Hi, glazing contractors and hire firms keep asking us for a walk-behind, battery-driven robot that holds glass with vacuum cups, so that one person can carry a heavy pane across a site and set it in its frame. We'd build about 150 a year. Price it in the middle of the market: hire firms compare prices, but they count breakdowns too.

It must carry 425 kg close in, and 150 kg with the glass 1.5 m ahead of the front wheels' centre. The middle of a pane has to reach 2.7 m upright and 3.1 m overhead; 150 kg is enough up there. Glass arrives flat or on racks, so the operator must be able to tip it from face down to face up, turn it full circle in its own plane and swing it 90° to either side. The last 80 mm sideways should go without driving again. There is often a low upstand under the opening, and floors can be 2° out of level. Neither a power cut nor one leak may drop the pane.

With everything fitted it has to pass a door 900 mm wide and 2.0 m high and be no longer than 3.1 m. Empty, it should travel at 4 km/h, climb a 15 % ramp and stand still on it. Keep it under 800 kg. For weak site hoists, one person must be able to get it below 600 kg by hand, with no lump over 20 kg. Our service people know 24 V and the 1.2 kW class of drive, so stay with those, and let it charge overnight from a 230 V socket. It works outdoors, in rain and dust. How it's made and where we buy is up to you.

The designer's answer:

## What tries to tip it

The cups' faces stand 0.81 m ahead of the front axle with the boom in, and 1.71 m with it out. The axle is the tipping line, so the panes weigh in with 425 × 0.81 = 344 kg m and 150 × 1.71 = 256 kg m. I want 1.25 times that behind the axle.

Fourteen steel plates, 193 kg, hang 1.265 m behind it: 244 kg m. The rest of the machine adds about 214 (estimate), so 458 / 344 = 1.33. With half the plates it would be 336, and the rated pane would tip it. At full reach the moving stages and head take back about 112: (458 − 112) / 256 = 1.35.

## Layout: options weighed

| Choice | Taken | Alternative | Why it loses |
|---|---|---|---|
| Stability | Ballast at the tail | Legs ahead of the wheels | They meet the upstand |
| Reach | Boom extends 900 mm | Fixed long boom | 425 × 1.71 = 727 kg m, against 458 |
| Boom pin | 1,190 mm behind the axle, 1,066 up | Above the axle | At 52° the head's pin would reach only 2.07 m |
| Second stage | Moved by hand, pinned every 100 mm | Powered | Another actuator and its leads, for a setting made before the lift |
| Side shift | Chassis slides on its axle | Slide at the head | 10 kg at 0.6 m ahead costs 6 kg m of margin |
| Tilt | Rocker and two couplers | One crank | A crank can't be pushed through 193° |

## Boom and chassis

Three square tubes nest: 110 × 4, 90 × 4 and 70 × 6 mm. The inner one is worst loaded at its front rollers: pane and head give about 4.3 kN m on 27,200 mm³, or 160 MPa in S355; local bending of the wall under the rollers comes on top and is still to be worked out.

The powered stage slides on acetal pads. The hand stage runs on track rollers, guided by pads, and a damper holds it back when its pin is pulled on a steep boom.

Two 40 mm rods carry the chassis on the axle. They lie 150 mm behind the wheels' centre, so one rod alone would let the axle unit turn; the second, 185 mm higher, stops that.

## Force for each axis

| Axis | Asks | Has |
|---|---|---|
| Lift, level | about 10.3 kN m | 2 × 15 kN × 0.468 m = 14.0 kN m |
| Lift, +52° | about 6.8 kN m | arm 0.314 m: 9.4 kN m |
| Lift, −20° | about 10.1 kN m | arm 0.454 m: 13.6 kN m |
| Telescope at 52° | 4.3 kN weight, about 2 kN drag | 10 kN |
| Tilt | 2.4 kN m on a 105 mm arm: 23 kN | 30 kN ball screw |
| Side shift | about 3 kN, mostly rear tyres scrubbing | 5 kN |
| Travel, 15 % ramp | 990 N slope, 200 N rolling | 2 × 250 N m / 0.205 m = 2,440 N peak |

Swing and rotation are moved by hand and locked by a pin and a plunger. That keeps two motors off the head, where mass costs most.

## Holding the glass

Four 350 mm cups work in two circuits, each on one diagonal pair. At 0.6 bar a cup pulls 0.0897 m² × 60 kPa = 5.4 kN. On an upright pane, with friction of 0.5, four cups hold 10.8 kN against 4.2 kN. One circuit alone still holds 5.4 kN.

Each circuit has its own pump, tank, check valve and alarm. Without current, the release valve joins tank and cups. Release takes a selector and then a guarded button.

## Pieces, materials and processes

At 150 a year, dies and casting patterns have little to earn back. I use flat blanks, plain bends and sawn tube, and ream pin holes in line after welding, so that weld shrinkage doesn't misalign them.

| Pieces | Material | Process |
|---|---|---|
| Tub, spines, cheeks, nose plates | S355 | laser-cut, tub folded; welded |
| Mast, deck, boom stages | S355 tube | sawn or mitred, drilled; welded |
| Saddle, brackets, tail cover | S235 | laser-cut, some folded |
| Hood, compartment, side boxes | DC01, 2 and 3 mm | laser-cut, folded |
| Ballast | S235, 20 mm | laser-cut |
| Rockers, tongue | wear steel 450 HB | laser-cut, reamed after welding |
| Linkage pins | 42CrMo4 | turned from quenched and tempered bar, ground |
| Kingpin | 42CrMo4 | turned |
| Shift rods | hardened shaft steel | ground, hard-chromed |
| Slide pads | acetal | cut from sheet |

The transaxle, wheels, five actuators, track rollers, damper, cups, pumps, batteries and controllers are bought.

## Leads and weather

Leads run between the chassis spines, up inside the mast and along an energy chain to the nose. The chain is 36 mm wide: the tilt's 12 mm cable and the head's 7 mm lead leave 7 of its 26 mm inside free. One of 56 mm would reach 124 mm from the centreline, in the way of the head as it swings left. A slip ring of twelve ways lets the head turn without end. Leads to the axle arch over the upper rod's tube, so they follow the side shift. The logic board sits in an IP66 case under a lid with an EPDM gasket, and the tub's wells have drains.

## Assembly and service

The chassis comes first, then rods, axle, steering and electrics. The boom's stages are nested on a bench and pinned to the mast as one unit. The head's bearing cups are pressed into the bare hub, so no pressing force passes the rollers. Shims under the pads take up wear. Ballast goes on near the end, before the front wheels and the hood: each plate weighs about 14 kg and hangs on two pins, and all but the outermost on each side have a hand slot.

## Check against the brief

The changes called for below, above all four more cups, are not in the model yet; they must be in before it is released.

- **425 kg close in:** not yet shown; 1.33 against tipping as drawn. Four more cups, about 18 kg with their mounts (estimate), take 18 × 0.81 = 15 kg m and leave 443 / 344 = 1.29, only 3 % above my 1.25 on an estimated 214; the balance must be weighed, then proved by a load test.
- **150 kg at 1.5 m:** met by calculation at 1.71 m, factor 1.35. The added cups take 18 × 1.71 = 31 kg m there and leave 315 / 256 = 1.23, short of my 1.25, so about 5 kg more ballast must go on; at the 1.5 m asked for it is at least 315 / 225 = 1.40.
- **Height:** met, 1.07 + 2.38 × sin 54.7° = 3.0 m upright against 2.7, and 3.5 m overhead against 3.1.
- **Face down to face up:** met, 193° of tilt; full face up needs the boom raised 6° or more.
- **Full turn:** met, with locks every 45°.
- **Swing 90° either side:** met, but a tall pane needs the boom raised first, since the glass then stands 382 mm from the centreline and the tyres reach 407. To the left the head also has to pass the energy chain, whose outer side lies 104 mm out. The yoke is 104 mm long, which holds the gauges on the box's back at 110; with 96 mm they would stand at 102 and strike the chain. Those 8 mm cost 425 × 0.008 = 3.4 kg m, and the 0.81 m above includes them. Tipped more than about 65° towards face up, the head meets the chain in mid-swing, so it must be swung left first and tipped afterwards.
- **80 mm sideways:** met, 100 mm from end to end; from the middle it is 50 each way.
- **Upstand:** met; nothing stands on the floor ahead of the front tyres.
- **Floor 2° out:** to be tested. With the pane swung out, full side shift and steering, I estimate 3.3° before it tips on its wheels. A switch at the swing tells the board to keep the lift under 20° then.
- **Leak or power cut:** missed with two cups to a circuit: one circuit holds by calculation on dry glass, as long as friction is at least 4.2 / 10.8 = 0.39; wet glass and holding time to be tested. That is only 5.4 / 4.2 = 1.3 times the pane, where the trade asks for twice, and rain can take friction below 0.39. Each circuit must therefore get four cups, which hold 4 × 5.4 × 0.5 = 10.8 kN dry and still carry the pane at a friction of 4.2 / 21.6 = 0.19; twice the pane takes 8.4 / 21.6 = 0.39, which the wet test has to show. The added cups fit between the outer ones, 1,085 / 3 = 362 mm apart, so the head grows no taller in the door; their mounts in front of the vacuum box, their hoses and how far the arms may then slide in have to be worked out.
- **Door:** met, 814 mm over the tyres, 826 at full side shift, against 900. The head is turned 90° and tops out at about 1.94 m of the 2.0 with the cups' covers on.
- **Length:** met, 0.81 + 1.94 = about 2.8 m against 3.1.
- **4 km/h:** met, 65 rpm × 1.29 m = 5 km/h.
- **15 % ramp:** met for short climbs only: it takes 1,190 N × 0.205 m / 2 = 122 N m a wheel, above the rated 80 and below the peak of 250. How long a climb the motor stands is to be tested, and the buyer must say how long the ramps are; long ones need a transaxle rated for about 130 N m, since with the added cups and ballast the machine will weigh nearer 720 kg than 680. Nose first, the front tyres carry less than 680 − 458 / 1.315 = 332 kg, so they need a grip above 1,190 / 3,250 = 0.37; a wet ramp is to be tested too. The brake holds 8 × 32 / 0.205 = 1,250 N against 990 N.
- **Mass:** met, 680 kg against 800; the pieces add up to nearer 700, and the added cups bring about 18 more, so it must be weighed. Without ballast it is about 490 to 510 kg, up to 530 with those cups, against 600, in lumps of 14 kg.
- **24 V, 1.2 kW:** met, the transaxle is rated so.
- **Overnight charge:** not shown; 90 Ah / 12 A = 7.5 h, but the tail of the charge has to be added from the battery's data. If that outlasts the night, the charger must be larger.
- **Rain and dust:** to be tested.
- **Middle price:** not costed; quotes are needed first.
- **Breakdowns:** not shown; the fatigue life of the boom's welds has to be worked out and an endurance run made.

Still open: with a pane on, travel is held to 0.3 m/s, because a dead stop from higher speed could tip it; the buyer has yet to say whether that is quick enough. The stabilisers' rollers stand 15 mm above the floor, so they don't prevent a tip's start; that they catch it has to be worked out, or they must wind down to the floor. The kingpin's lower bearing is pressed in through its rollers; the order must change so that the cup goes in first.

design.py (build123d, millimetres) builds the pieces and their assembly, and ends with product, the parts list, where each made piece names the folder of its shop programs. Its other words: bodies: what moves as one, the first standing still; joins: how the copies of a body hold; joints: a tree, each at 0 in the pose drawn; stops: copies that meet at the end of a range; loops: pins that close a linkage; couples: gears, screws, belts and cables; rolls: how it runs on the floor; springs: their two ends; cables: drawn only; order: each copy with the way it comes from, and how far; show: about six seconds of the product at work; along: threaded on before the wire is fixed; slings: cloth or cord fast to two bodies; carries: the load of its use; yearly: how many are made in a year; spec: the ratings, loads, sizes and flows of such a product; drives: what moves each axis; tools: tool points with their payload. Part 1 of 6:

FILE: design.py
"""Walk-behind glazing robot for 425 kg: a welded chassis that shifts on its drive axle, a mast, a three-stage boom and a four-cup vacuum head.

x points to the rear from the front axle, y to the machine's right, z up.
"""

import collections
import functools
import math

from build123d import *


PAYLOAD = 425  # kg, boom drawn in

# ---------------------------------------------------------------- stock
SKIN, PANEL, WALL, PLATE, HEAVY, SLAB, STOUT, THICK = 2, 3, 6, 8, 10, 12, 15, 20  # sheet and plate
WELD_GAP = 0.4  # on the diameter, where a boss is welded into a plate
CLEAR = {3: 3.4, 4: 4.5, 5: 5.5, 6: 6.6, 8: 9, 10: 11, 12: 13, 16: 17.5}  # ISO 273
PITCH = {3: 0.5, 4: 0.7, 5: 0.8, 6: 1, 8: 1.25, 10: 1.5, 12: 1.75, 16: 2, 20: 2.5}
FINE = 1.5  # pitch of plungers, glands and shaft nuts
G14, G14_PITCH = 13.16, 1.337  # G1/4, ISO 228
LINK_PIN, WRIST_PIN, BOOM_PIN = 20, 25, 30
PIN_PLAY, EYE_PLAY, END_PLAY = 0.04, 0.2, 0.25
PIN_HEAD, PIN_LAND, PIN_TAIL, GRIP_PLAY = 6, 6, 4, 0.5
LEAD_IN, BOSS_PLAY = 0.5, 0.5  # chamfer of the pins' holes; between an actuator's eye and a welded boss
SEAT_PRESS, SHAFT_PRESS = 0.04, 0.02  # interference of bushes, bearing cups and the pins' lands, and of bearing cones and dowels
CIRCLIP_T, CIRCLIP_SLOT, CIRCLIP_GROOVE = 1.2, 1.3, {20: 19, 25: 23.9}  # DIN 471
LINK_BUSH, WRIST_BUSH = (25, 28, 16.5, 35), (25, 28, 21.5, 35)  # bore, outside, length, flange; ISO 3547
BOOM_BUSH, SHIFT_BUSH = (30, 34, 26, 42), (40, 44, 26, 53)
PLUNGER_D, PLUNGER_PIN, PLUNGER_THREAD, PLUNGER_TRAVEL = 16, 10, 13, 8
INDEX_HOLE, ARM_HOLE, UPRIGHT_HOLE = 10.2, 12, 11.8

# ---------------------------------------------------------------- wheels and drive axle
FRONT_TYRE, REAR_TYRE = (205, 102, 40), (165, 76, 32)  # radius, rim radius, tread blocks; 16 x 6.50-8 and 13 x 6.50-6
TYRE_W, TREAD_DEPTH, RIM_W, RIM_LIP, RIM_T = 164, 6, 132, 17, 3
AXLE_Z, FRONT_TRACK = FRONT_TYRE[0], 650
STUD_CIRCLE, STUD, HUB_PILOT, HUB_FACE, DISC_T = 100, 12, 60, 340, 4  # 4 x M12 on 100, pilot 60
AXLE_TUBE, AXLE_SHAFT, AXLE_HALF = 60, 35, 245
AXLE_BOLTS = [(x, AXLE_Z + z) for x in (-47, 47) for z in (-30, 30)]
DRIVE_MOTOR, DRIVE_MOTOR_D = (-55, 330), 120

# ---------------------------------------------------------------- side shift
SHIFT, SHIFT_X, SHIFT_Z = 50, 150, 290  # travel each way; the actuator's axis
SHIFT_TUBE, SHIFT_BOLT = 172, (16, 25, 12, 18, 24, 11)
ROD_D, ROD_SPIGOT, ROD_Z = 40, 25, (195, 380)
ROD_CHROME = 0.02  # hard chrome on the running face, which lies open to spray
ROD_FLOAT = 1.5  # the upper rod finds its own height in the carriers' slots before it is bolted
CARRIER_Y = 190
CARRIER = [(-75, 150, 10), (220, 150, 10), (220, 420, 25), (105, 420, 25), (-75, 290, 25)]
BUSH_TUBE_D, BUSH_TUBE_WALL = 60, 9
BUSH_TUBE_HALF = CARRIER_Y - SHIFT - 2
BLOCK, BLOCK_L, BLOCK_X = 40, 56, SHIFT_X + SHIFT_BOLT[1] / 2
BLOCK_SCREWS = [(BLOCK_X + 33, SHIFT_Z + z) for z in (-11, 11)]

# ---------------------------------------------------------------- hood
HOOD_HALF, GUARD_W = 222, 163
HOOD = [(-184, 136), (-184, 375), (-46, 498), (248, 535)]
GUARD = [(-180, 377), (-101, 448), (112, 448), (170, 374)]
HOOD_SCREWS = [(112, 398), (200, 398), (205, 326)]  # clear of the tyres; the hood's front straddles the axle
HOOD_STANDOFF = HOOD_HALF - SKIN - CARRIER_Y - HEAVY

# ---------------------------------------------------------------- chassis
TUB_X, TUB_HALF, TUB_Z, TUB_BEND = (258, 1008), 268, (137, 285), 8
FLOOR_Z = TUB_Z[0] + WALL
SPINE_Y, SPINE_TOP = 50, 340
SPINE = [(108, FLOOR_Z, 8), (TUB_X[1], FLOOR_Z), (1030, 255, 30), (1085, 345, 30), (1116, 490, 8), (930, 490, 30), (704, SPINE_TOP), (266, SPINE_TOP),
         (190, 426, 20), (108, 426, 15), (108, 326, 5), (176, 326, 10), (176, 254, 10), (108, 254, 5)]
SPINE_WINDOWS, SPINE_WINDOW_D = [(330, 240), (428, 240), (770, 250), (900, 250)], 80
WINDOW_GUARD = 74  # bore of the grommets in the two front windows
DRAINS, DRAIN_D = [(450, 0), (820, 0), *[(x, s * y) for x, y in ((290, 80), (455, 225), (560, 84), (560, 190), (660, 160)) for s in (-1, 1)]], 12  # in every well
EARTH_AT, EARTH_WASHER, EARTH_LUG = (880, 420), (6.4, 11, 0.7), (0.8, 20, 5)  # bonds console and chassis on bare metal; lug: thickness, reach, barrel
CROSS_WALL_X = (TUB_X[0], 640, TUB_X[1] - WALL)
GLAND_WALL_X, GLAND_AT, GLAND_D = 472, (84, 266), 20  # shuts the electrics off and backs the stabilisers
LEAD_FRAME, LEAD_FRAME_Z = (96, 106, 14), 292  # grips the leads that move with the side shift
LEAD_WAYS, LEAD_SCREWS = [(14, 332, 10), (14, 314, 10), (35, 330, 6), (-28, 322, 8)], [(-30, 250), (30, 250)]  # y, z, cable
LEAD_ARCHES = [(212, 465, 62), (196, 447, 80), (212, 465, 62), (205, 447, SHIFT_X - 50)]  # their slack over the upper bush tube: rear, top, front
COVER_SCREW_X, COVER_SCREW_Z, SKIRT_Z = (290, 690, 987), 272, 232
KICK_X, KICK_SCREW = 816, (848, 198)  # a plate on each side of the tub, behind the folded stabiliser's roller
CORNER_PAD, CORNER_PAD_AT, CORNER_PAD_FLOOR = (50, 40, 10), (980, 188), 4
PIVOT, MAST_LEAN = (1190, 1066), 13
MAST, MAST_ENDS = (140, 100, 5), (-735, 45)  # depth, width, wall; along the mast from the pivot
MAST_BOSS_D, MAST_BOSS_HALF = 50, 52.5
ENTRY_AT, ENTRY, ENTRY_SCREWS = -74, (70, 110, 15), (50, 92)
ACT_CABLE = 12  # two cores of 4 mm2 and eight of 0.34 mm2
ENTRY_WAYS = [(-10, -10), (10, -10), (-10, 10), (10, 10)]
HATCH_AT, HATCH, HATCH_SCREWS = (-14, -265), (76, 140), (56, 118)
CONDUIT_AT, CONDUIT_D, GROMMET_D = -385, 16, 22
DECK, DECK_Z, DECK_END = (100, 140, 5), 548, 1462  # width, height, wall
DECK_LOW = DECK_Z - DECK[1] / 2
BALLAST_X, BALLAST_Z, BALLAST_Y, BALLAST_T, BALLAST_PLATES = (1075, 1455), (374, 614), 92, THICK, 7
BALLAST_BOLTS, BALLAST_BOSS_D = [(1170, 512), (1360, 512)], 36
BALLAST_PIN, BALLAST_HOLE, BALLAST_POCKET, BALLAST_SCREW = 25, 26, 8, 12  # the loose plates hang on two pins a side
BALLAST_GRIP = (100, 28, 32)  # hand slot: length, width, below the top edge

# ---------------------------------------------------------------- covers
BAY_X, BAY_BACK_HALF, BAY_TOP_Z, BAY_SLOPE = (251, 405, 505), 236, 533, 8.5  # front, step, back
BAY_HALF = TUB_HALF + PANEL
SILL_Z, SILL_Y, SILL_END, PLUG_X = 293, 126, 670, 20
LID_SCREWS = [(22, -255), (22, -42), (22, 42), (22, 255), (125, -255), (125, 255)]
BAY_OPENING, BAY_OPENING_X = (188, 440), 144
GASKET_W, GASKET_T, LID_SPACER = 11, 3, (5.3, 15, 2)  # closed-cell EPDM round the opening, squeezed by a third when the lid is down on its spacers
LID_LIP, LIP_SCREWS = 24, [(-42, 561), (42, 561)]  # the lid's uphill edge is folded down over the back and screwed to it
LID_LIFT = PANEL + LID_SPACER[2]
BOX_X, BOX_Y, BOX_TOP, BOX_CHAMFER = (672, 1012), 62, 507, (120, 22)
CONSOLE = [(700, SPINE_TOP + 4), (700, 600), (810, 627), (1012, 627)]
CONSOLE_END = 1045
CONSOLE_SCREWS, CONSOLE_FIXINGS = [(716, 586), (812, 609), (950, 609)], [(790, 372), (960, 468)]
ISOLATOR_X, METER_X, SOCKET_X, CONSOLE_Y, INLET = 843, 915, 980, 8, (900, 555)
SOCKET_H = 70  # to the top of the remote's plug
BATTERY_WAY = (760, 460)
CANISTER_X, CANISTER_Y, CANISTER_Z, CANISTER_FEET = (625, 970), -232, 566, (790, 930)

# ---------------------------------------------------------------- electrics
BATTERY, BATTERY_AT, BATTERY_SHOE = (306, 169, 214), (848.5, 158), (120, 7.5)
TIE_SPAN, TIE_L, POLE_X, POLE_H = 180, 250, 120, 18
POLE_FUSE_H, POLE_FUSE_PITCH = 30, 26  # the second fuse on the pole is the charger's
TRAY_X, TRAY_HALF, TRAY_SCREW_X = (272, 496), 225, (285, 385)
TRAY_TOP = SPINE_TOP + WALL
DRIVER, DRIVER_X, DRIVER_Y = (62, 42, 24), 452, (-126, -78, 0, 78, 126)
BOARD, BOARD_AT, BOARD_HOLES, BOARD_LIFT = (130, 90, 1.6), (324, 156), (122, 82), 10
BOARD_PLUGS = {"supply": (-56, 20), "head": (-56, -16), "contactor": (-39, -37), "traction": (-18, -36), "remote": (18, -36), "drivers": (40, -36), "cap": (56, -18), "meter": (57, 14), "charger": (56, 29)}
CASE, CASE_WALL, CASE_LID, CASE_SCREWS, CASE_POST = (120, 160, 90), 3, 10, (108, 148), 10  # seals the board, whose standoffs hold it to the tray
CASE_ENTRY, CASE_ENTRY_Z, CASE_ENTRY_SCREWS, CASE_WINDOW = (132, 56, 14), 49, (116, 32), (100, 40)  # in the case's rear wall
CASE_WAYS = {name: (20 * (k % 5 - 2), 21 * (k // 5 - 0.5), size) for k, (name, size) in enumerate([
    ("charger", 4), ("meter", 4), ("drivers", 4), ("minus", 4), ("plus", 4), ("cap", 6), ("remote", 8), ("contactor", 5), ("traction", 6), ("head", 7)])}  # across, up, cable
CONTACTOR, CONTACTOR_AT = (50, 46, 70), (325, -110)
FUSE, FUSE_AT = (64, 30, 34), (325, -185)
CONTROLLER, CONTROLLER_AT = (150, 105, 48), (370, -160)
CHARGER, CHARGER_AT = (170, 120, 66), (370, 160)
MINUS_BAR, MINUS_BAR_AT = (56, 24, 22), (335, -64)
DRIVER_FUSES, DRIVER_FUSES_AT = (64, 28, 30), (325, -151)
STANDING_FUSES, STANDING_FUSES_AT = (56, 24, 30), (335, 62)
EAR, EAR_T = 12, 4  # the fixing ears of bought boxes

# ---------------------------------------------------------------- stabilisers
STAB_AT, STAB_Z, STAB_TUBE, STAB_ENDS = (370, 321), 150, (50, 50, 3), (-22, 412)
STAB_LEAN = 11  # the hinge leans outward, so that the roller sinks to 15 above the floor as the arm swings out
STAB_SLEEVE_D, STAB_SLEEVE_L, STAB_RIM, STAB_STOP = 30, 62, 39.5, 12
STAB_GAP = STAB_SLEEVE_L + 1
STAB_FOOT = STAB_Z - STAB_TUBE[0] / 2 - 0.5  # top of the lower fork plate
STAB_LATCH_Z = STAB_FOOT + STAB_GAP + PLATE / 2
STAB_FORK_Z = (STAB_FOOT - PLATE, STAB_FOOT + STAB_GAP)  # undersides of the fork plates
STAB_STOPS = [(33, -31), (-31, 32)]  # the bars that the arm meets folded and swung out
STAB_BOLTS = [(x, z) for x in (-55, 55) for z in (168, 205)]
ROLLER_D, ROLLER_L, ROLLER_BOLT = 84, 74, (20, 60, 16, 22, 30, 14)

# ---------------------------------------------------------------- steering and tiller
KINGPIN_X, STEER, REAR_Z, REAR_TRACK, REAR_HUB = 1315, 75, REAR_TYRE[0], 236, 76
KINGPIN_D, KINGPIN_FOOT, KINGPIN_TOP, KINGPIN_STUB, REAR_AXLE_D = 50, 138, 703, 25, 25
GAUGE_NECK, SENSOR_SOCKET = (22, 32, 46), (10, 8)  # the rear axle is a load pin: its necks' diameter and ends, and its sunk socket
WHEEL_JOURNAL, WHEEL_SHOULDER = 20, (REAR_TRACK - REAR_HUB) / 2  # each wheel is clamped against a shoulder outside its neck, so that nothing bridges the gauges
LOAD_PIN_HALF = WHEEL_SHOULDER + REAR_HUB - 0.5
KEY_SCREW, KEY_HOLE = 6, 6.2  # a screw that enters a pin's cross hole and keeps it from turning or drifting
AXLE_KEY, AXLE_KEY_HOLE = 8, (8.2, 9)  # the load pin's also takes the wheels' side thrust
STEER_BEARING, HOUSING_D, HOUSING_Z = (30, 55, 17, 13), 70, (440, 632)  # 32006
HOUSING_FOOT, HOUSING_PITCH, HOUSING_PLAY = 80, 2, 0.2  # the finished housing is drawn up against the deck by a ring nut
STEER_PIN_Z, STEER_PIN, STEER_STOP, STEER_STOP_Y = 420, (16, 80), 20, DECK[0] / 2
POST, POST_Z, POST_BOLT_Z = (60, 60, 5), 648, 678
POST_HUB_Z = HOUSING_Z[1] + 10
TILLER_AT, TILLER_SLOPE, TILLER_FOLD = (1410, 862), 30, 60
TILLER_TUBE, TILLER_ENDS, KNEE_T = (60, 60, 3), (-45, 320), 5
KNEE_Y = TILLER_TUBE[0] / 2 + 0.05  # the bolt and its disc springs draw the knee up to a friction fit
KNEE_HOLE, KNEE_SLEEVE_D, KNEE_SPRING = 12.3, 18, (12.2, 25, 3)
KNEE = [(-126, 35), (28, 35, 14), (28, -22, 14), (0, -36, 30), (-104, -52, 10), (-156, -20, 6)]
KNEE_PEG_AT, KNEE_PEG = (-58, -11), (6, 10, 5, 9.5, 10, 4.5)  # a shoulder screw on which the remote's cord hangs
GRIP_SCREWS, GRIP_SPIGOT_X = [(250, -14), (278, -14), (306, -14), (306, 14)], 238
HOLDER_X, REMOTE, REMOTE_LEAN = 240, (34, 60, 185), 13
GRIP = [(-4, 62, 36, 14), (30, 84, 56, 18), (90, 124, 62, 32), (165, 124, 52, 40), (250, 110, 16, 56)]  # along, width, height, lift
GRIP_SPIGOT = TILLER_TUBE[0] / 2 - TILLER_TUBE[2] - 0.2
REMOTE_PITCH, REMOTE_ROWS, RELEASE_GUARD = 24, 5, (18, 21, 8)  # the top row has the suck and release selector and, inside a collar, the button that confirms a release
HOLDER_H, STOP_AT = 90, (45, 54)  # the stop button on the tiller head
KNOB_STEM = [(0, -12), (8, -12), (8, -8), (6, -8)]  # keeps a knob in its switch
GRIP_LOOP, GRIP_D = [(62, 36, 12), (100, 135, -2), (160, 172, -6), (208, 140, 2), (200, 36, 38)], 36

# ---------------------------------------------------------------- actuators
EYE_W, EYE_D, ACT_CAP, ACT_PISTON_L = 30, 40, 12, 20
ACT_SCREW_IN, ACT_SCREW_HEAD = 6, (7, 2)
Frame = collections.namedtuple("Frame", "tube rod piston gear motor_top motor offset pin")  # an actuator's frame size
SMALL_FRAME = Frame(tube=(46, 44), rod=30, piston=36, gear=(28, 112), motor_top=260, motor=62, offset=55, pin=LINK_PIN)
LARGE_FRAME = Frame(tube=(60, 60), rod=35, piston=50, gear=(28, 128), motor_top=290, motor=68, offset=65, pin=WRIST_PIN)
LIFT_FOOT, LIFT_EYE, LIFT_Y, LIFT_RANGE = (550, 310), (742, 1210), 93, (-20, 52)
LIFT_SHUT, LIFT_STROKE, LIFT_TUBE = 752, 550, 708  # pin to pin drawn in, stroke, end of the tube; the cap clears the saddle at the inner end switch
TELE_FOOT, TELE_EYE, TELE_STROKE, TELE_TUBE = (1006, 1125), (130, 1125), 500, 844
TILT_FOOT, TILT_SHUT, TILT_STROKE, TILT_TUBE = (622, 1359), 679, 395, 645  # both end switches trip before the linkage meets anything
LINK_GRIP = 67
LUG_Y = SPINE_Y + LINK_GRIP - PLATE

# ---------------------------------------------------------------- boom
BOOM_Z = 1224
BOOM, BOOM_X = (110, 110, 4), (165, 1282)
MIDDLE, MIDDLE_X = (90, 90, 4), (65, 1245)
INNER, INNER_X = (70, 70, 6), (-35, 1050)
COLLAR_WALL, BOOM_COLLAR_L, MIDDLE_COLLAR_L = 5, 80, 75
BOOM_HALF, BOOM_TOP = BOOM[0] / 2, BOOM_Z + BOOM[0] / 2
PAD_T, PAD_WEAR = 5, 1.2
SHIM_T = 0.8  # 0 to 1.6 of shims go under each pad, to suit the tubes and to take up wear; drawn as one
PAD_SINK = 9 + 2 * PAD_WEAR
MOUTH_PAD, NOSE_PAD, TAIL_PAD = (70, 50, 60), (50, 56, 46), (46, 50, 24)  # across, along, screw pitch
MOUTH_PAD_X, NOSE_PAD_X, TAIL_PAD_IN = 205, 107, 30
KEEPER_T, KEEPER_PLAY, KEEPER_EAR, KEEPER_HOLE = 4, 0.3, 14, 6.4  # a steel frame round a pad takes its drag on the pad's whole end; the collars' screws clamp it by its two ears
MOUTH_KEEPER, NOSE_KEEPER, TAIL_KEEPER = (84, 76), (64, 82), (62, 60)  # across, along
HAND_STROKE, HAND_STEP, HAND_PIN_X, HAND_PIN, HAND_HOLE = 400, 100, 121, 16, 16.5  # stroke and steps
STAGE_STOP = (36, 30)  # three welded bars, each behind a rubber buffer of its size, meet the nose keepers and end the hand stage's stroke
BUFFER_X = NOSE_PAD_X + NOSE_KEEPER[1] / 2 + HAND_STROKE + STAGE_STOP[1] / 2
# a damper inside the hand stage holds it to 0.1 m/s either way when its pin is pulled on the steepest boom, so that it meets its stops with 0.6 J
DAMPER_D, DAMPER_ROD, DAMPER_STROKE, DAMPER_END, DAMPER_STUD = 28, 10, 420, 20, 8
DAMPER_X, DAMPER_Z, DAMPER_L = 565, BOOM_Z - 12, DAMPER_STROKE + 3 * DAMPER_END
DAMPER_BLOCK, DAMPER_SCREW_PITCH, DAMPER_ANCHOR_W = (30, 40), 24, 40  # block: side, length
INNER_FLOOR = BOOM_Z - INNER[1] / 2 + INNER[2]
# the hand stage runs on two pairs of track rollers, under it at the mouth and over it at the tail
TRACK_ROLLER, TRACK_PIN, TRACK_WINDOW, TRACK_NOTCH = (20, 52, 20.6), (20, 70), 61, 50  # bore, outside, width; dowel; ways through the tube and the collar
FRONT_TRACK_AT = (100, BOOM_Z - (INNER[1] + TRACK_ROLLER[1]) / 2)
TAIL_TRACK_AT = (INNER_X[1] + 28, BOOM_Z + (MIDDLE[1] - TRACK_ROLLER[1]) / 2 - MIDDLE[2])
CHEEK = [(1276, 1222, 12), (1270, 1030, 25), (1196, 985, 45), (812, 1180, 10), (812, 1250, 10), (838, 1275, 20), (838, 1348, 25), (890, 1348, 25), (890, 1222, 35)]
CHEEK_HOLES, LIFTING_EYE = [(953, 1146, 25), (1052, 1114, 36), (1106, 1098, 48)], (864, 1316)
FLAG_ARM, FLAG_W = 36, 44
SADDLE_X, SADDLE_LOW, SADDLE_BEND = (698, 788), 1182, 10
SADDLE_BOLT = (20, 40, 16, 22, 30, 14)  # ISO 7379: shoulder, its length, thread, its length, head, its height
TAIL_OPENING, TAIL_TAB = 80, (24, 20)  # tab: width, its screw above the boom
TAIL_SCREWS = [*[(x, y) for x in (-40, 40) for y in (-40, 40)], (0, BOOM_HALF + TAIL_TAB[1])]
CAP_X, CAP_H, CAP_HALF, LAMP_X = 1135, 44, 76, 1228
SOUNDER_X, SOUNDER_L = 1165, 20  # in the cap's right side
FORK_X, FORK_GAP, FORK_LOW = (MIDDLE_X[0], 154), 42, 1102
CHAIN_Y, CHAIN_W, CHAIN_H, CHAIN_PITCH = -86, 36, 30, 30  # its outer side stays clear of the head swung left
CHAIN_LOW, CHAIN_HIGH, CHAIN_BEND_X, CHAIN_ENDS = 1296, 1398, -126, (690, 598)  # undersides of the runs; fixed and moving end
CHAIN_FOOT, CHAIN_EDGE = 44, -109
GUIDE_X, GUIDE_CLIPS, SHELF_X = (100, 269), (150, 236), 350  # at full reach the chain's bend stays 25 ahead of the shelf
GUIDE_SCREWS, SHELF_SCREWS = [(258, 1268), (258, 1248)], [(570, 1359), (570, 1339)]
ANCHOR_SCREWS = [(680, 1261), (680, 1241)]
BRACKET_EDGE, BRACKET_LEG, BRACKET_TAPER = 10, 24, 60  # round the screws; the leg away from them; the length of its slope

# ---------------------------------------------------------------- nose and wrist
TILT_AT, TILT_POSE, TILT_FORWARD, TILT_BACK = (-285, 1180), 3, 109, 84
NOSE_Y, BULKHEAD_X, BULKHEAD_H = 45, (-30, MIDDLE_X[0] - PLATE), 88
NOSE = [(MIDDLE_X[0], 1178), (-185, 1126, 150), (-338, 1126, 53), (-338, 1218, 53), (72, 1389, 120), (646, 1384, 18), (646, 1330, 18), (MIDDLE_X[0], 1297, 10)]
NOSE_RIB_X, NOSE_RIB_Z, NOSE_RIB_W = (30, 485), 1340, 13  # keeps the plates' tails from buckling
HEAD_PLUG, HEAD_PLUG_AT, HEAD_PLUG_SLOPE = (15, 80), (-40, 1265), 30  # parts the head's lead on the left nose plate
PLUG_CLIP = (9, 15, 2)  # the plug's axis off the plate, the screw off the axis, thickness of the ear
ROCKER_AT, COUPLER_AT, TILT_EYE = (-221, 1166), (-274, 1336), (-232, 1413)  # the rocker's three pins
ROCKER = [(-251, 1136, 29), (-178, 1136, 29), (-154, 1248, 70), (-241, 1332, 70), (-195, 1422, 24), (-243, 1447, 24), (-319, 1345, 110), (-319, 1284, 30),
          (-192, 1240, 24), (-251, 1186, 20)]  # hooks behind the knuckle's hub, and is broad for its load
CRANK, COUPLER_R, COUPLER_WAIST, COUPLER_TIP = (-64, 50), 27, 34, 7  # the coupler's pin on the knuckle; its eyes stand out beyond their holes
TONGUE_T, TONGUE_R, CRANK_R, HUB_D = 20, 33, 26, 40
COUPLER_Y = TONGUE_T / 2 + END_PLAY + 1.5
ROCKER_Y = COUPLER_Y + STOUT + 2 * END_PLAY
ROCKER_GRIP, TILT_EYE_W, TILT_HUB_HALF = 2 * (ROCKER_Y + HEAVY), 2 * (ROCKER_Y - END_PLAY), NOSE_Y - END_PLAY - 1.5
SWING_ARM, SWING, BARREL, BARREL_HALF = 145, 90, 50, 36.25
LOCK_R, LOCK_PIN, LOCK_HOLE, LOCK_PULL = 60, 20, 20.5, 130  # the swing's ring pin passes both lugs and both sectors
SECTOR_R, SECTOR_BACK = 82, 45  # the sectors clasp barrel and tongue, as the knuckle's flanges
SWING_SWITCH_AT, SWING_SWITCH, SWING_WINDOW = (40, 18), 8, 14  # it runs inside the lock holes, and finds its window in the sector only with the head straight
SWING_SWITCH_L = (16, 20)  # in the lug and outside it
YOKE_GAP, YOKE_L, YOKE_HALF, YOKE_WEB = 76, 104, 50, (12, 33)
DISC_D, DISC_GAP, INDEX_R, INDEX_STEPS = 170, 2, 72, 8

# ---------------------------------------------------------------- head: x to the left, y up, z forward from the back of the box
HEAD_BOX, LID_SKIRT, HEAD_LID_SCREW = (440, 430, 136), 22, (150, 126)
HEAD_BEARING, HEAD_HUB_D, HEAD_HUB_L = (50, 80, 20, 15.5), 92, 88  # 32010
HUB_BRIDGE, NUT_BAR = (140, 22, 66), (118, 24)  # the bridge ties hub and sockets into one beam
HUB_FLANGE, HUB_SCREWS = 128, (94, 54)  # the finished hub is screwed to the bridge
SPINDLE_COLLAR, SPINDLE_BORE, SPINDLE_END, SPINDLE_FILLET = 62, 16, 100, 1
RING_POSTS, RING_LIFT, RING_PEG = [(0, -50), (0, 50)], 15, (13.5, 3, 5)  # the slip ring stands on two posts and is driven by a peg
SOCKET, SOCKET_IN, ARM, ARM_X, ARM_SCREW_X = (60, 60, 4), 82, (50, 50, 4), (85, 655), (120, 180)
ARM_Z = WALL + SOCKET[2] + ARM[0] / 2
HUB_SEAT_Z = WALL + SOCKET[1] + PLATE
SLEEVE, SLEEVE_L, ARM_LOCKS, ARM_STEP = (60, 60, 3), 110, (-3, -2, -1, 0, 1), 60
GLIDE_L, GLIDE_COLLAR, GLIDE_PLAY = 42, 2, 0.2  # a plastic glide in each end of a sleeve, picked to suit the arm
UPRIGHT, UPRIGHT_L, UPRIGHT_X, CUP_Y, CUP_SPREAD = (40, 40, 3), 700, 500, 194, 318
UPRIGHT_Z = ARM_Z + SLEEVE[0] / 2 + UPRIGHT[0] / 2
HOLDER, HOLDER_L = (50, 50, 4), 85  # sleeves, sockets and holders are of tube with its inner seam scarfed
STEM_D, STEM_COLLAR, GUIDE_D, GUIDE_Z, CUP_FLOAT = 22, 25, 35, (48, 150), 15
CUP_X = UPRIGHT_X + HOLDER[0] / 2 + GUIDE_D / 2
SPRING_D, SPRING_WIRE, SPRING_L, SPRING_FREE = 34, 3.5, 62, 72
CUP_Z = GUIDE_Z[1] + SPRING_L
CUP_D, CUP_PLATE_D, CUP_BOSS, CUP_H, CUP_PORT_R = 350, 240, 24, 54, 78
CUP_RING, CUP_HOLES = (100, 2, 1), (62, 4, 6)  # on the plate's back; groove: radius, width, depth; blind holes: radius, number, size
GAUGE_AT, GAUGE_D, GAUGE_RING = (135, 158), 62, 86
COUPLING_X, COUPLING_Z = 55, 100
PUMP_AT, TANK_AT, TANK = (152, 76), (0, 125), (90, 160)
MANIFOLD, MANIFOLD_AT, MANIFOLD_PORT, MANIFOLD_BORE = (30, 110), (-155, 60), 35, 8
SOUND_AT, SOUND_HOLE, SOUND_PITCH = (-110, 30), 4, 8  # nine holes in the wall beside each alarm
PUMP_PORT, TANK_Z, FILTER_L, VALVE_L, SWITCH_L, ALARM_L = 31, 50, 52, 44, 34, 56
HOSE, HOSE_COIL, ELBOW, COUPLING = 8, 30, (23.5, 15.5), (42, 22)  # elbow: reach, height; coupling: outside, inside the wall

FORE, AFT, LEFT, RIGHT, ABOVE, BELOW = (-1, 0, 0), (1, 0, 0), (0, -1, 0), (0, 1, 0), (0, 0, 1), (0, 0, -1)
UP, DOWN = (Align.CENTER, Align.CENTER, Align.MIN), (Align.CENTER, Align.CENTER, Align.MAX)
CUT = Mode.SUBTRACT


# ---------------------------------------------------------------- sketches and features that many pieces share
def sin(angle):
    return math.sin(math.radians(angle))


def cos(angle):
    return math.cos(math.radians(angle))


def tan(angle):
    return math.tan(math.radians(angle))


def grid(a, b):
    return [(i * a / 2, j * b / 2) for i in (-1, 1) for j in (-1, 1)]


def ring_of(radius, count, start=0):
    return [(radius * cos(start + 360 * k / count), radius * sin(start + 360 * k / count)) for k in range(count)]


def at(origin, z=ABOVE, x=None):
    """A place whose own z points the given way."""
    return Plane(origin=origin, z_dir=z, x_dir=x or (RIGHT if abs(z[0]) > 0.9 else AFT)).location


def datum(point):
    """A sketch plane in which the given point of the machine's side view is the piece's origin."""
    return Plane(origin=(-point[0], -point[1], 0))


def outline(corners):
    """A face through corners (x, y) or (x, y, radius)."""
    spots, ends = [Vector(*c[:2]) for c in corners], []
    for k, corner in enumerate(corners):
        here = spots[k]
        back, on = (spots[k - 1] - here).normalized(), (spots[(k + 1) % len(spots)] - here).normalized()
        half, radius = math.degrees(math.acos(back.dot(on))) / 2, corner[2] if len(corner) > 2 else 0
        ends.append((here + back * (radius / tan(half)), here + (back + on).normalized() * (radius / sin(half) - radius), here + on * (radius / tan(half))))
    with BuildSketch() as face:
        with BuildLine():
            for before, (start, middle, end) in zip(ends[-1:] + ends, ends):
                if (start - before[2]).length > 1e-6:
                    Line(before[2], start)
                if (end - start).length > 1e-6:
                    ThreePointArc(start, middle, end)
        make_face()
    return face.sketch


def inset(path, by):
    """The path moved to its right-hand side."""
    ways = [(Vector(*b) - Vector(*a)).normalized() for a, b in zip(path, path[1:])]
    rights = [Vector(w.Y, -w.X) for w in ways]
    moved = [Vector(*p) + (a + b) * (by / (1 + a.dot(b))) for p, a, b in zip(path, rights[:1] + rights, rights + rights[-1:])]
    return [(p.X, p.Y) for p in moved]


def folded(path, thickness, radius=None):
    """The section of a bent sheet that lies to the right of the path."""
    radius, other = radius or thickness, inset(path, thickness)
    rights = [(Vector(*b) - Vector(*a)).cross(Vector(*c) - Vector(*b)).Z < 0 for a, b, c in zip(path, path[1:], path[2:])]
    near = [(*p, radius + thickness * right) for p, right in zip(path[1:], rights)]
    far = [(*p, radius + thickness * (not right)) for p, right in zip(other[1:], rights)]
    return outline([path[0], *near, path[-1], other[-1], *far[::-1], other[0]])


def hollow_section(width, height, wall):
    """EN 10219 tube."""
    with BuildSketch() as section:
        RectangleRounded(width, height, 2 * wall)
        RectangleRounded(width - 2 * wall, height - 2 * wall, wall, mode=CUT)
    return section.sketch


def pierce(points, diameter):
    with Locations(*points):
        Circle(diameter / 2, mode=CUT)


def drill(places, diameter, depth):
    with Locations(*places):
        Cylinder(diameter / 2, depth, align=DOWN, mode=CUT)


def tap(places, size, depth):
    """A blind thread, drilled three pitches deeper."""
    drill(places, size, depth)
    drill(places, round(size - PITCH[size] + 0.01, 1), depth + 3 * PITCH[size])


def lead_in(part, *sizes):
    """Chamfers both mouths of the holes of these sizes."""
    chamfer([edge for edge in part.edges().filter_by(GeomType.CIRCLE) if edge.is_closed and round(2 * edge.radius, 2) in sizes], LEAD_IN)


def turn(profile):
    """Revolves corners (radius, z) about z."""
    with BuildSketch(Plane.XZ) as section:
        add(outline(profile))
    revolve(section.sketch, axis=Axis.Z)


def block(x, y, z, mode=Mode.ADD):
    with Locations((sum(x) / 2, sum(y) / 2, sum(z) / 2)):
        Box(abs(x[1] - x[0]), abs(y[1] - y[0]), abs(z[1] - z[0]), mode=mode)


def hexagon(flats, low, high, mode=Mode.ADD):
    with BuildSketch(Plane.XY.offset(low)) as section:
        RegularPolygon(flats / 2, 6, major_radius=False)
    extrude(section.sketch, amount=high - low, mode=mode)


def round_faces(half, along, pitch):
    """Pairs of places on the four faces of a square tube that lies along z."""
    return [Rot(0, 0, a) * at((half, s * pitch / 2, along), AFT) for a in range(0, 360, 90) for s in (-1, 1)]


def mast_back(z):
    return PIVOT[0] + MAST[0] / 2 / cos(MAST_LEAN) - (PIVOT[1] - z) * tan(MAST_LEAN)


def bay_top(x):
    return BAY_TOP_Z + (x - BAY_X[0]) * tan(BAY_SLOPE)


def ears(size):
    """Where the two screws of a bought box stand."""
    return [(s * (size[0] + EAR) / 2, 0) for s in (-1, 1)]


def shifted(points, by):
    return [(x + by[0], y + by[1]) for x, y in points]


def both_circuits(points):
    return [*points, *[(-x, -y, *rest) for x, y, *rest in points]]


# ---------------------------------------------------------------- frames of the links
MAST_FRAME = Pos(PIVOT[0], 0, PIVOT[1]) * Rot(0, MAST_LEAN, 0)
BAY_FRAME = Pos(BAY_X[0], 0, BAY_TOP_Z) * Rot(0, -BAY_SLOPE, 0)
LID_FRAME = BAY_FRAME * Pos(0, 0, LID_LIFT)
LIP_FIXINGS = [at((BAY_X[2] + SKIN, y, z), AFT) for y, z in LIP_SCREWS]
CASE_ENTRY_FRAME = at((CASE[0] / 2, 0, CASE_ENTRY_Z), AFT)
TILLER_FRAME = Pos(TILLER_AT[0], 0, TILLER_AT[1]) * Rot(0, -TILLER_SLOPE, 0)
REMOTE_STOP = at((REMOTE[0], 0, REMOTE[2] - 32), AFT)
GRIP_FRAME = TILLER_FRAME * Pos(TILLER_ENDS[1], 0, 0) * Rot(0, TILLER_SLOPE, 0)
WRIST_FRAME = Pos(TILT_AT[0], 0, TILT_AT[1]) * Rot(0, TILT_POSE, 0)
SWING_FRAME = WRIST_FRAME * Pos(-SWING_ARM, 0, 0) * Rot(0, 0, 180)
HEAD_FRAME = SWING_FRAME * at((YOKE_L + SLAB + DISC_GAP, 0, 0), AFT)
CRANK_AT = (TILT_AT[0] + CRANK[0] * cos(TILT_POSE) + CRANK[1] * sin(TILT_POSE), TILT_AT[1] - CRANK[0] * sin(TILT_POSE) + CRANK[1] * cos(TILT_POSE))
HEAD_PLUG_FRAME = at((HEAD_PLUG_AT[0], -NOSE_Y - PLATE, HEAD_PLUG_AT[1]), LEFT) * Rot(0, 0, HEAD_PLUG_SLOPE)
PLUG_SCREW_AT = (HEAD_PLUG_AT[0] - PLUG_CLIP[1] * sin(HEAD_PLUG_SLOPE), HEAD_PLUG_AT[1] + PLUG_CLIP[1] * cos(HEAD_PLUG_SLOPE))
POST_TOP = TILLER_AT[1] - (TILLER_AT[0] - KINGPIN_X) * tan(TILLER_SLOPE) + TILLER_TUBE[1] / 2 / cos(TILLER_SLOPE)
KNEE_STOP = TILLER_TUBE[1] / 2 * tan(TILLER_FOLD / 2)  # the knee's top ends this far before the hinge
STEER_STOP_X = (STEER_STOP_Y * cos(STEER) - STEER_PIN[0] / 2) / sin(STEER)
CONTROLLER_SCREWS = shifted(ears(CONTROLLER), CONTROLLER_AT) + shifted(ears(CHARGER), CHARGER_AT)
TIE_RODS = [(BATTERY_AT[0], s * (BATTERY_AT[1] + y * TIE_SPAN / 2)) for s in (-1, 1) for y in (-1, 1)]
TRAY_SCREWS = [(x, s * (SPINE_Y + PLATE / 2)) for x in TRAY_SCREW_X for s in (-1, 1)]
TRAY_FIXINGS = [p for y in DRIVER_Y for p in shifted(ears(DRIVER), (DRIVER_X, y))] + shifted(ears(CONTACTOR), CONTACTOR_AT) + shifted(ears(FUSE), FUSE_AT) + shifted(ears(MINUS_BAR), MINUS_BAR_AT)
TRAY_FIXINGS += shifted(ears(DRIVER_FUSES), DRIVER_FUSES_AT) + shifted(ears(STANDING_FUSES), STANDING_FUSES_AT)
BOARD_SCREWS = [(x * BOARD_HOLES[0] / 2, y * BOARD_HOLES[1] / 2) for x in (-1, 0, 1) for y in (-1, 1)]
CASE_POSTS = [(y, -x) for x, y in BOARD_SCREWS]
BOARD_POSTS = shifted(CASE_POSTS, BOARD_AT)
CANISTER_SCREWS = [(x, CANISTER_Y + 58) for x in CANISTER_FEET]
SENSOR, SENSOR_X = (30, 40, 18), 1205
CHAIN_SCREWS = [[(x - 14, CHAIN_Y + y) for y in (-7.5, 7.5)] for x in CHAIN_ENDS]
PUMP_SCREWS, TANK_SCREWS, MANIFOLD_SCREWS = [(0, -38), (0, 38)], grid(110, TANK[0] + 14), [(s * MANIFOLD_PORT / 2, s * 10) for s in (-1, 1)]
HEAD_FIXINGS = both_circuits(shifted(PUMP_SCREWS, PUMP_AT) + shifted(TANK_SCREWS, TANK_AT))
GAUGE_SCREWS = ring_of(GAUGE_D / 2 + 7, 3, 90)
SHIFT_EYES = (BLOCK / 2 - CARRIER_Y, SPINE_Y + PLATE + BLOCK / 2)
TANK_PORTS = [at((TANK[1] / 2, 0, TANK_Z), AFT), at((-TANK[1] / 2, 0, TANK_Z), FORE, ABOVE), at((0, TANK[0] / 2 + 4, TANK_Z), RIGHT)]
MANIFOLD_TOP = [at((k * MANIFOLD_PORT, 0, MANIFOLD[0])) for k in (-1, 0, 1)]  # filter, gauge, one cup
MANIFOLD_SIDE = [at((k * MANIFOLD_PORT, MANIFOLD[0] / 2, MANIFOLD[0] / 2), RIGHT) for k in (-1, 0)]  # alarm, grip switch
MANIFOLD_END = at((MANIFOLD[1] / 2, 0, MANIFOLD[0] / 2), AFT, ABOVE)  # the other cup
STAB_ROOTS = [(STAB_AT[1] - TUB_HALF - PLATE + (z - STAB_Z) * sin(STAB_LEAN)) / cos(STAB_LEAN) for z in STAB_FORK_Z]  # from the hinge to the base plate


# ================================================================ drive axle and hood
def make_carrier_plate():
    with BuildPart() as plate:
        with BuildSketch(datum((0, AXLE_Z))):
            add(outline(CARRIER))
            with Locations((0, AXLE_Z - AXLE_TUBE)):
                SlotCenterToCenter(2 * AXLE_TUBE, AXLE_TUBE + 2, rotation=90, mode=CUT)
            pierce(AXLE_BOLTS, CLEAR[10])
            pierce([(SHIFT_X, ROD_Z[0])], ROD_SPIGOT)
            with Locations((SHIFT_X, ROD_Z[1])):
                SlotCenterToCenter(2 * ROD_FLOAT, ROD_SPIGOT + 0.2, rotation=90, mode=CUT)
            pierce(BLOCK_SCREWS, CLEAR[8])
            pierce(HOOD_SCREWS, 6)
        extrude(amount=HEAVY)
    return plate.part


def make_shift_rod():
    r, spigot, end = (ROD_D - PIN_PLAY) / 2 - ROD_CHROME, ROD_SPIGOT / 2 - 0.02, CARRIER_Y + HEAVY - 0.5
    half = [(r, CARRIER_Y - 1), (r - 1, CARRIER_Y), (spigot, CARRIER_Y), (spigot, end - 1), (spigot - 1, end), (0, end)]
    with BuildPart() as rod:
        turn([(x, -z) for x, z in half[::-1]] + half)
        tap([at((0, 0, end)), at((0, 0, -end), BELOW)], 12, 26)
    return rod.part


def make_shift_block():
    with BuildPart() as anchor:
        Box(BLOCK, BLOCK, BLOCK_L, align=UP)
        tap([at((0, 0, 0), BELOW)], SHIFT_BOLT[2], SHIFT_BOLT[3] + 3)
        drill([at((BLOCK / 2, z - SHIFT_Z, x - BLOCK_X), AFT) for x, z in BLOCK_SCREWS], 8, BLOCK)
    return anchor.part


def make_hood_skin():
    with BuildPart() as skin:
        with BuildSketch(datum(HOOD[0])):
            add(folded(HOOD, SKIN))
        extrude(amount=HOOD_HALF, both=True)
    return skin.part


def make_hood_side():
    foot, brow, crease, back = inset(HOOD, SKIN)
    with BuildPart() as cheek:
        with BuildSketch(datum(HOOD[0])):
            add(outline([foot, (*brow, SKIN), (*crease, SKIN), back, (back[0], foot[1], 6)]))
            with Locations((0, AXLE_Z - AXLE_TUBE)):
                SlotCenterToCenter(2 * AXLE_TUBE, AXLE_TUBE + 0.6, rotation=90, mode=CUT)
            pierce(HOOD_SCREWS, CLEAR[6])
        extrude(amount=SKIN)
    return cheek.part


def make_left_mudguard():
    with BuildPart() as guard:
        with BuildSketch(datum(GUARD[1])):
            add(folded(GUARD, SKIN))
        extrude(amount=GUARD_W)
        fillet(guard.edges().group_by(Axis.Z)[-1].sort_by(Axis.X)[0], 20)
    return guard.part


def make_right_mudguard():
    with BuildPart() as guard:
        add(mirror(make_left_mudguard(), Plane.XY, mode=Mode.PRIVATE))
    return guard.part


# ================================================================ chassis
def make_tub():
    length, height = TUB_X[1] - TUB_X[0], TUB_Z[1] - TUB_Z[0]
    with BuildPart() as tub:
        with BuildSketch(Plane.YZ):
            add(folded([(TUB_HALF, height), (TUB_HALF, 0), (-TUB_HALF, 0), (-TUB_HALF, height)], WALL, TUB_BEND))
        extrude(amount=length)
        for s in (-1, 1):
            drill([at((x - TUB_X[0], s * TUB_HALF, COVER_SCREW_Z - TUB_Z[0]), (0, s, 0)) for x in COVER_SCREW_X], 6, WALL)
            drill([at((x - TUB_X[0], s * TUB_HALF, z - TUB_Z[0]), (0, s, 0)) for x, z in (KICK_SCREW, CORNER_PAD_AT)], 6, WALL)
            drill([at((STAB_AT[0] + x - TUB_X[0], s * TUB_HALF, z - TUB_Z[0]), (0, s, 0)) for x, z in STAB_BOLTS], CLEAR[10], WALL)
        drill([(x - TUB_X[0], y, WALL) for x, y in CONTROLLER_SCREWS], 5, WALL)
        drill([(x - TUB_X[0], y, WALL) for x, y in TIE_RODS], CLEAR[6], WALL)
        drill([(x - TUB_X[0], y, WALL) for x, y in DRAINS], DRAIN_D, WALL)
    return tub.part


def make_spine():
    with BuildPart() as spine:
        with BuildSketch(datum(LIFT_FOOT)):
            add(outline(SPINE))
            pierce([(SHIFT_X, z) for z in ROD_Z], BUSH_TUBE_D + WELD_GAP)
            pierce(SPINE_WINDOWS, SPINE_WINDOW_D)
            pierce(BLOCK_SCREWS, CLEAR[8])
            pierce([LIFT_FOOT], LINK_PIN)
            pierce([*CONSOLE_FIXINGS, EARTH_AT], 6)
        extrude(amount=PLATE)
        lead_in(spine, LINK_PIN)
        tap([at((x - LIFT_FOOT[0], SPINE_TOP - LIFT_FOOT[1], PLATE / 2), RIGHT) for x in TRAY_SCREW_X], 4, 10)
    return spine.part


def make_cross_wall():
    width, height = TUB_HALF - WALL - SPINE_Y - PLATE, TUB_Z[1] - FLOOR_Z
    with BuildPart() as wall:
        with BuildSketch():
            add(outline([(0, 0), (width, 0, TUB_BEND + 1), (width, height), (0, height)]))
        extrude(amount=WALL)
    return wall.part


def make_gland_wall():
    with BuildPart() as wall:
        add(make_cross_wall())
        drill([(GLAND_AT[0] - SPINE_Y - PLATE, GLAND_AT[1] - FLOOR_Z, WALL)], GLAND_D, WALL)
    return wall.part


def make_spine_tie():
    with BuildPart() as tie:
        Box(2 * SPINE_Y, TUB_Z[1] - FLOOR_Z, WALL, align=(Align.CENTER, Align.MIN, Align.MIN))
    return tie.part


def make_front_tie():
    with BuildPart() as tie:
        add(make_spine_tie())
        drill([(y, z - FLOOR_Z, WALL) for y, z in LEAD_SCREWS], 5, WALL)
    return tie.part

def make_foot_lug():
    x, z = LIFT_FOOT
    with BuildPart() as lug:
        with BuildSketch(datum(LIFT_FOOT)):
            add(outline([(x - 35, FLOOR_Z), (CROSS_WALL_X[1], FLOOR_Z), (CROSS_WALL_X[1], TUB_Z[1] - 15), (x + 10, z + 22, 22), (x - 22, z + 22, 21)]))
            pierce([LIFT_FOOT], LINK_PIN)
        extrude(amount=PLATE)
        lead_in(lug, LINK_PIN)
    return lug.part


def bush_housing(outside, half, bush, middle):
    """A tube with a seat for a flanged bush at each end."""
    r, seat, deep = outside / 2, bush[1] / 2, half - bush[2]
    end = [(r, half - 1), (r - 1, half), (seat + 0.5, half), (seat, half - 0.5)] + ([(seat, deep), (middle / 2, deep)] if middle < bush[1] else [])
    with BuildPart() as housing:
        turn(end + [(x, -z) for x, z in end[::-1]])
    return housing.part


def make_bush_tube():
    return bush_housing(BUSH_TUBE_D, BUSH_TUBE_HALF, SHIFT_BUSH, BUSH_TUBE_D - 2 * BUSH_TUBE_WALL)


def make_mast():
    depth, width, wall = MAST
    with BuildPart() as mast:
        with BuildSketch(Plane.XY.offset(MAST_ENDS[0])):
            add(hollow_section(*MAST))
        extrude(amount=MAST_ENDS[1] - MAST_ENDS[0])
        drill([at((0, -width / 2, 0), LEFT)], MAST_BOSS_D, width)
        drill([at((-depth / 2, 0, ENTRY_AT), FORE)], 50, wall)
        drill([at((-depth / 2, y, ENTRY_AT + z), FORE) for y, z in grid(*ENTRY_SCREWS)], 5, wall)
        drill([at((HATCH_AT[0], -width / 2, HATCH_AT[1]), LEFT)], 50, wall)
        drill([at((x, -width / 2, z), LEFT) for x, z in shifted(grid(*HATCH_SCREWS), HATCH_AT)], 5, wall)
        drill([at((depth / 2, 0, CONDUIT_AT), AFT)], GROMMET_D, wall)
    return mast.part


def make_mast_top():
    with BuildPart() as top:
        with BuildSketch():
            RectangleRounded(MAST[0] - MAST[2], MAST[1] - MAST[2], 1.5 * MAST[2])
        extrude(amount=PANEL)
    return top.part


def make_mast_boss():
    return bush_housing(MAST_BOSS_D - 0.2, MAST_BOSS_HALF, BOOM_BUSH, BOOM_BUSH[1])


def make_mast_hatch():
    with BuildPart() as hatch:
        with BuildSketch():
            RectangleRounded(*HATCH, 6)
            pierce(grid(*HATCH_SCREWS), CLEAR[5])
        extrude(amount=SKIN)
    return hatch.part


def make_deck():
    """Lies along z from the kingpin, y up; its front end follows the mast."""
    width, height, wall = DECK
    front = mast_back(DECK_Z) - KINGPIN_X
    with BuildPart() as deck:
        with BuildSketch(Plane.XY.offset(front - width)):
            add(hollow_section(*DECK))
        extrude(amount=DECK_END - KINGPIN_X - front + width)
        split(bisect_by=Plane(origin=(0, 0, front), z_dir=(0, -sin(MAST_LEAN), cos(MAST_LEAN))))
        drill([at((0, height / 2, 0), RIGHT)], HOUSING_D, height)
    return deck.part


def make_deck_end():
    with BuildPart() as end:
        with BuildSketch():
            RectangleRounded(*DECK[:2], 2 * DECK[2])
        extrude(amount=WALL)
    return end.part


def make_kingpin_housing():
    r, foot, seat, wide = (HOUSING_D - HOUSING_PLAY) / 2, HOUSING_FOOT / 2, (STEER_BEARING[1] - SEAT_PRESS) / 2, STEER_BEARING[2]
    shoulder, length = DECK_LOW - HOUSING_Z[0], HOUSING_Z[1] - HOUSING_Z[0]
    end = [(seat + 0.5, 0), (seat, 0.5), (seat, wide), (STEER_BEARING[1] / 2 - 2.5, wide)]
    with BuildPart() as housing:
        turn(end + [(x, length - z) for x, z in end[::-1]] + [(r - 1, length), (r, length - 1), (r, shoulder), (foot, shoulder), (foot, 1), (foot - 1, 0)])
    return housing.part


def square_bar(side, length):
    with BuildPart() as bar:
        Box(side, side, length, align=UP)
    return bar.part


def make_steering_stop():
    return square_bar(STEER_STOP, DECK_LOW - STEER_PIN_Z + 55)


def make_ballast_boss():
    r, pin, shoulder = BALLAST_BOSS_D / 2, BALLAST_PIN / 2, BALLAST_Y - DECK[0] / 2
    length = shoulder + (BALLAST_PLATES - 1) * BALLAST_T + BALLAST_POCKET - 2
    with BuildPart() as boss:
        turn([(0, 0), (r - 1, 0), (r, 1), (r, shoulder), (pin, shoulder), (pin, length - 2), (pin - 2, length), (0, length)])
        tap([(0, 0, length)], BALLAST_SCREW, 26)
    return boss.part


def ballast_plate(hole):
    with BuildPart() as plate:
        with BuildSketch(datum(BALLAST_BOLTS[0])):
            with Locations((sum(BALLAST_X) / 2, sum(BALLAST_Z) / 2)):
                RectangleRounded(BALLAST_X[1] - BALLAST_X[0], BALLAST_Z[1] - BALLAST_Z[0], 4)
            pierce(BALLAST_BOLTS, hole)
        extrude(amount=BALLAST_T)
    return plate.part


def make_ballast_plate():
    length, width, down = BALLAST_GRIP
    with BuildPart() as plate:
        add(ballast_plate(BALLAST_HOLE))
        with BuildSketch(datum(BALLAST_BOLTS[0])), Locations((sum(BALLAST_X) / 2, BALLAST_Z[1] - down)):
            SlotOverall(length, width)
        extrude(amount=BALLAST_T, mode=CUT)
    return plate.part


def make_ballast_face():
    """It hangs on the pins' ends, and its two screws clamp the stack."""
    spots = [(x - BALLAST_BOLTS[0][0], 0) for x, _ in BALLAST_BOLTS]
    with BuildPart() as face:
        add(ballast_plate(CLEAR[BALLAST_SCREW]))
        drill([at((x, y, 0), BELOW) for x, y in spots], BALLAST_HOLE, BALLAST_POCKET)
        with Locations(*[(x, y, BALLAST_POCKET) for x, y in spots]):  # the drill's point
            Cone(BALLAST_HOLE / 2, 0, BALLAST_HOLE / 2 / tan(59), align=UP, mode=CUT)
        with Locations(*[(x, y, BALLAST_T) for x, y in spots]):
            CounterSinkHole(CLEAR[BALLAST_SCREW] / 2, 1.12 * BALLAST_SCREW, counter_sink_angle=90)
    return face.part


# ================================================================ covers
def make_bay_wall():
    front, step, _ = BAY_X
    with BuildPart() as wall:
        with BuildSketch():
            add(folded([(SILL_END - front, -BAY_HALF), (0, -BAY_HALF), (0, BAY_HALF), (SILL_END - front, BAY_HALF)], PANEL))
        extrude(amount=bay_top(step) - SKIRT_Z)
        with BuildSketch(Plane.XZ * Pos(-front, -SKIRT_Z)):
            add(outline([(front - 1, BAY_TOP_Z), (front + 8, BAY_TOP_Z), (front + 12, bay_top(front + 12)), (step, bay_top(step)), (step, SILL_Z, 4), (SILL_END + 1, SILL_Z),
                         (SILL_END + 1, BAY_TOP_Z + 50), (front - 1, BAY_TOP_Z + 50)]))
        extrude(amount=BAY_HALF, both=True, mode=CUT)
        with BuildSketch(Plane.YZ):  # way for the spines and the motor's cables
            RectangleRounded(2 * (SPINE_Y + PLATE + 6), 2 * (SPINE_TOP + 80 - SKIRT_Z), 10)
        extrude(amount=PANEL, mode=CUT)
        drill([at((COVER_SCREW_X[0] - front, s * BAY_HALF, COVER_SCREW_Z - SKIRT_Z), (0, s, 0)) for s in (-1, 1)], CLEAR[6], PANEL)
    return wall.part


def make_bay_back():
    _, step, back = BAY_X
    half = [(step - back, TUB_HALF), (step - back, BAY_BACK_HALF), (0, BAY_BACK_HALF)]
    with BuildPart() as wall:
        with BuildSketch():
            add(folded(half + [(x, -y) for x, y in half[::-1]], SKIN))
        extrude(amount=bay_top(back - 6) - SILL_Z)
        with BuildSketch(Plane.XZ * Pos(-back, -SILL_Z)):
            add(outline([(step - 5, bay_top(step - SKIN)), (step + 4, bay_top(step - SKIN)), (step + 8, bay_top(step + 8)), (back - 6, bay_top(back - 6)), (step - 5, bay_top(back))]))
        extrude(amount=BAY_HALF, both=True, mode=CUT)
        with BuildSketch(Plane.YZ):  # way for the spines
            RectangleRounded(2 * (SPINE_Y + PLATE + 3), 2 * (SPINE_TOP + 3 - SILL_Z), 3)
        extrude(amount=-SKIN, mode=CUT)
        drill([at((0, y, z - SILL_Z), AFT) for y, z in LIP_SCREWS], CLEAR[5], SKIN)
    return wall.part


def make_kick_plate():
    low, high = FLOOR_Z + TUB_BEND, SKIRT_Z - 1
    with BuildPart() as plate:
        with BuildSketch(datum(KICK_SCREW)):
            with Locations(((KICK_X + TUB_X[1]) / 2, (low + high) / 2)):
                RectangleRounded(TUB_X[1] - KICK_X, high - low, 3)
            pierce([KICK_SCREW, CORNER_PAD_AT], CLEAR[6])
        extrude(amount=SKIN)
    return plate.part
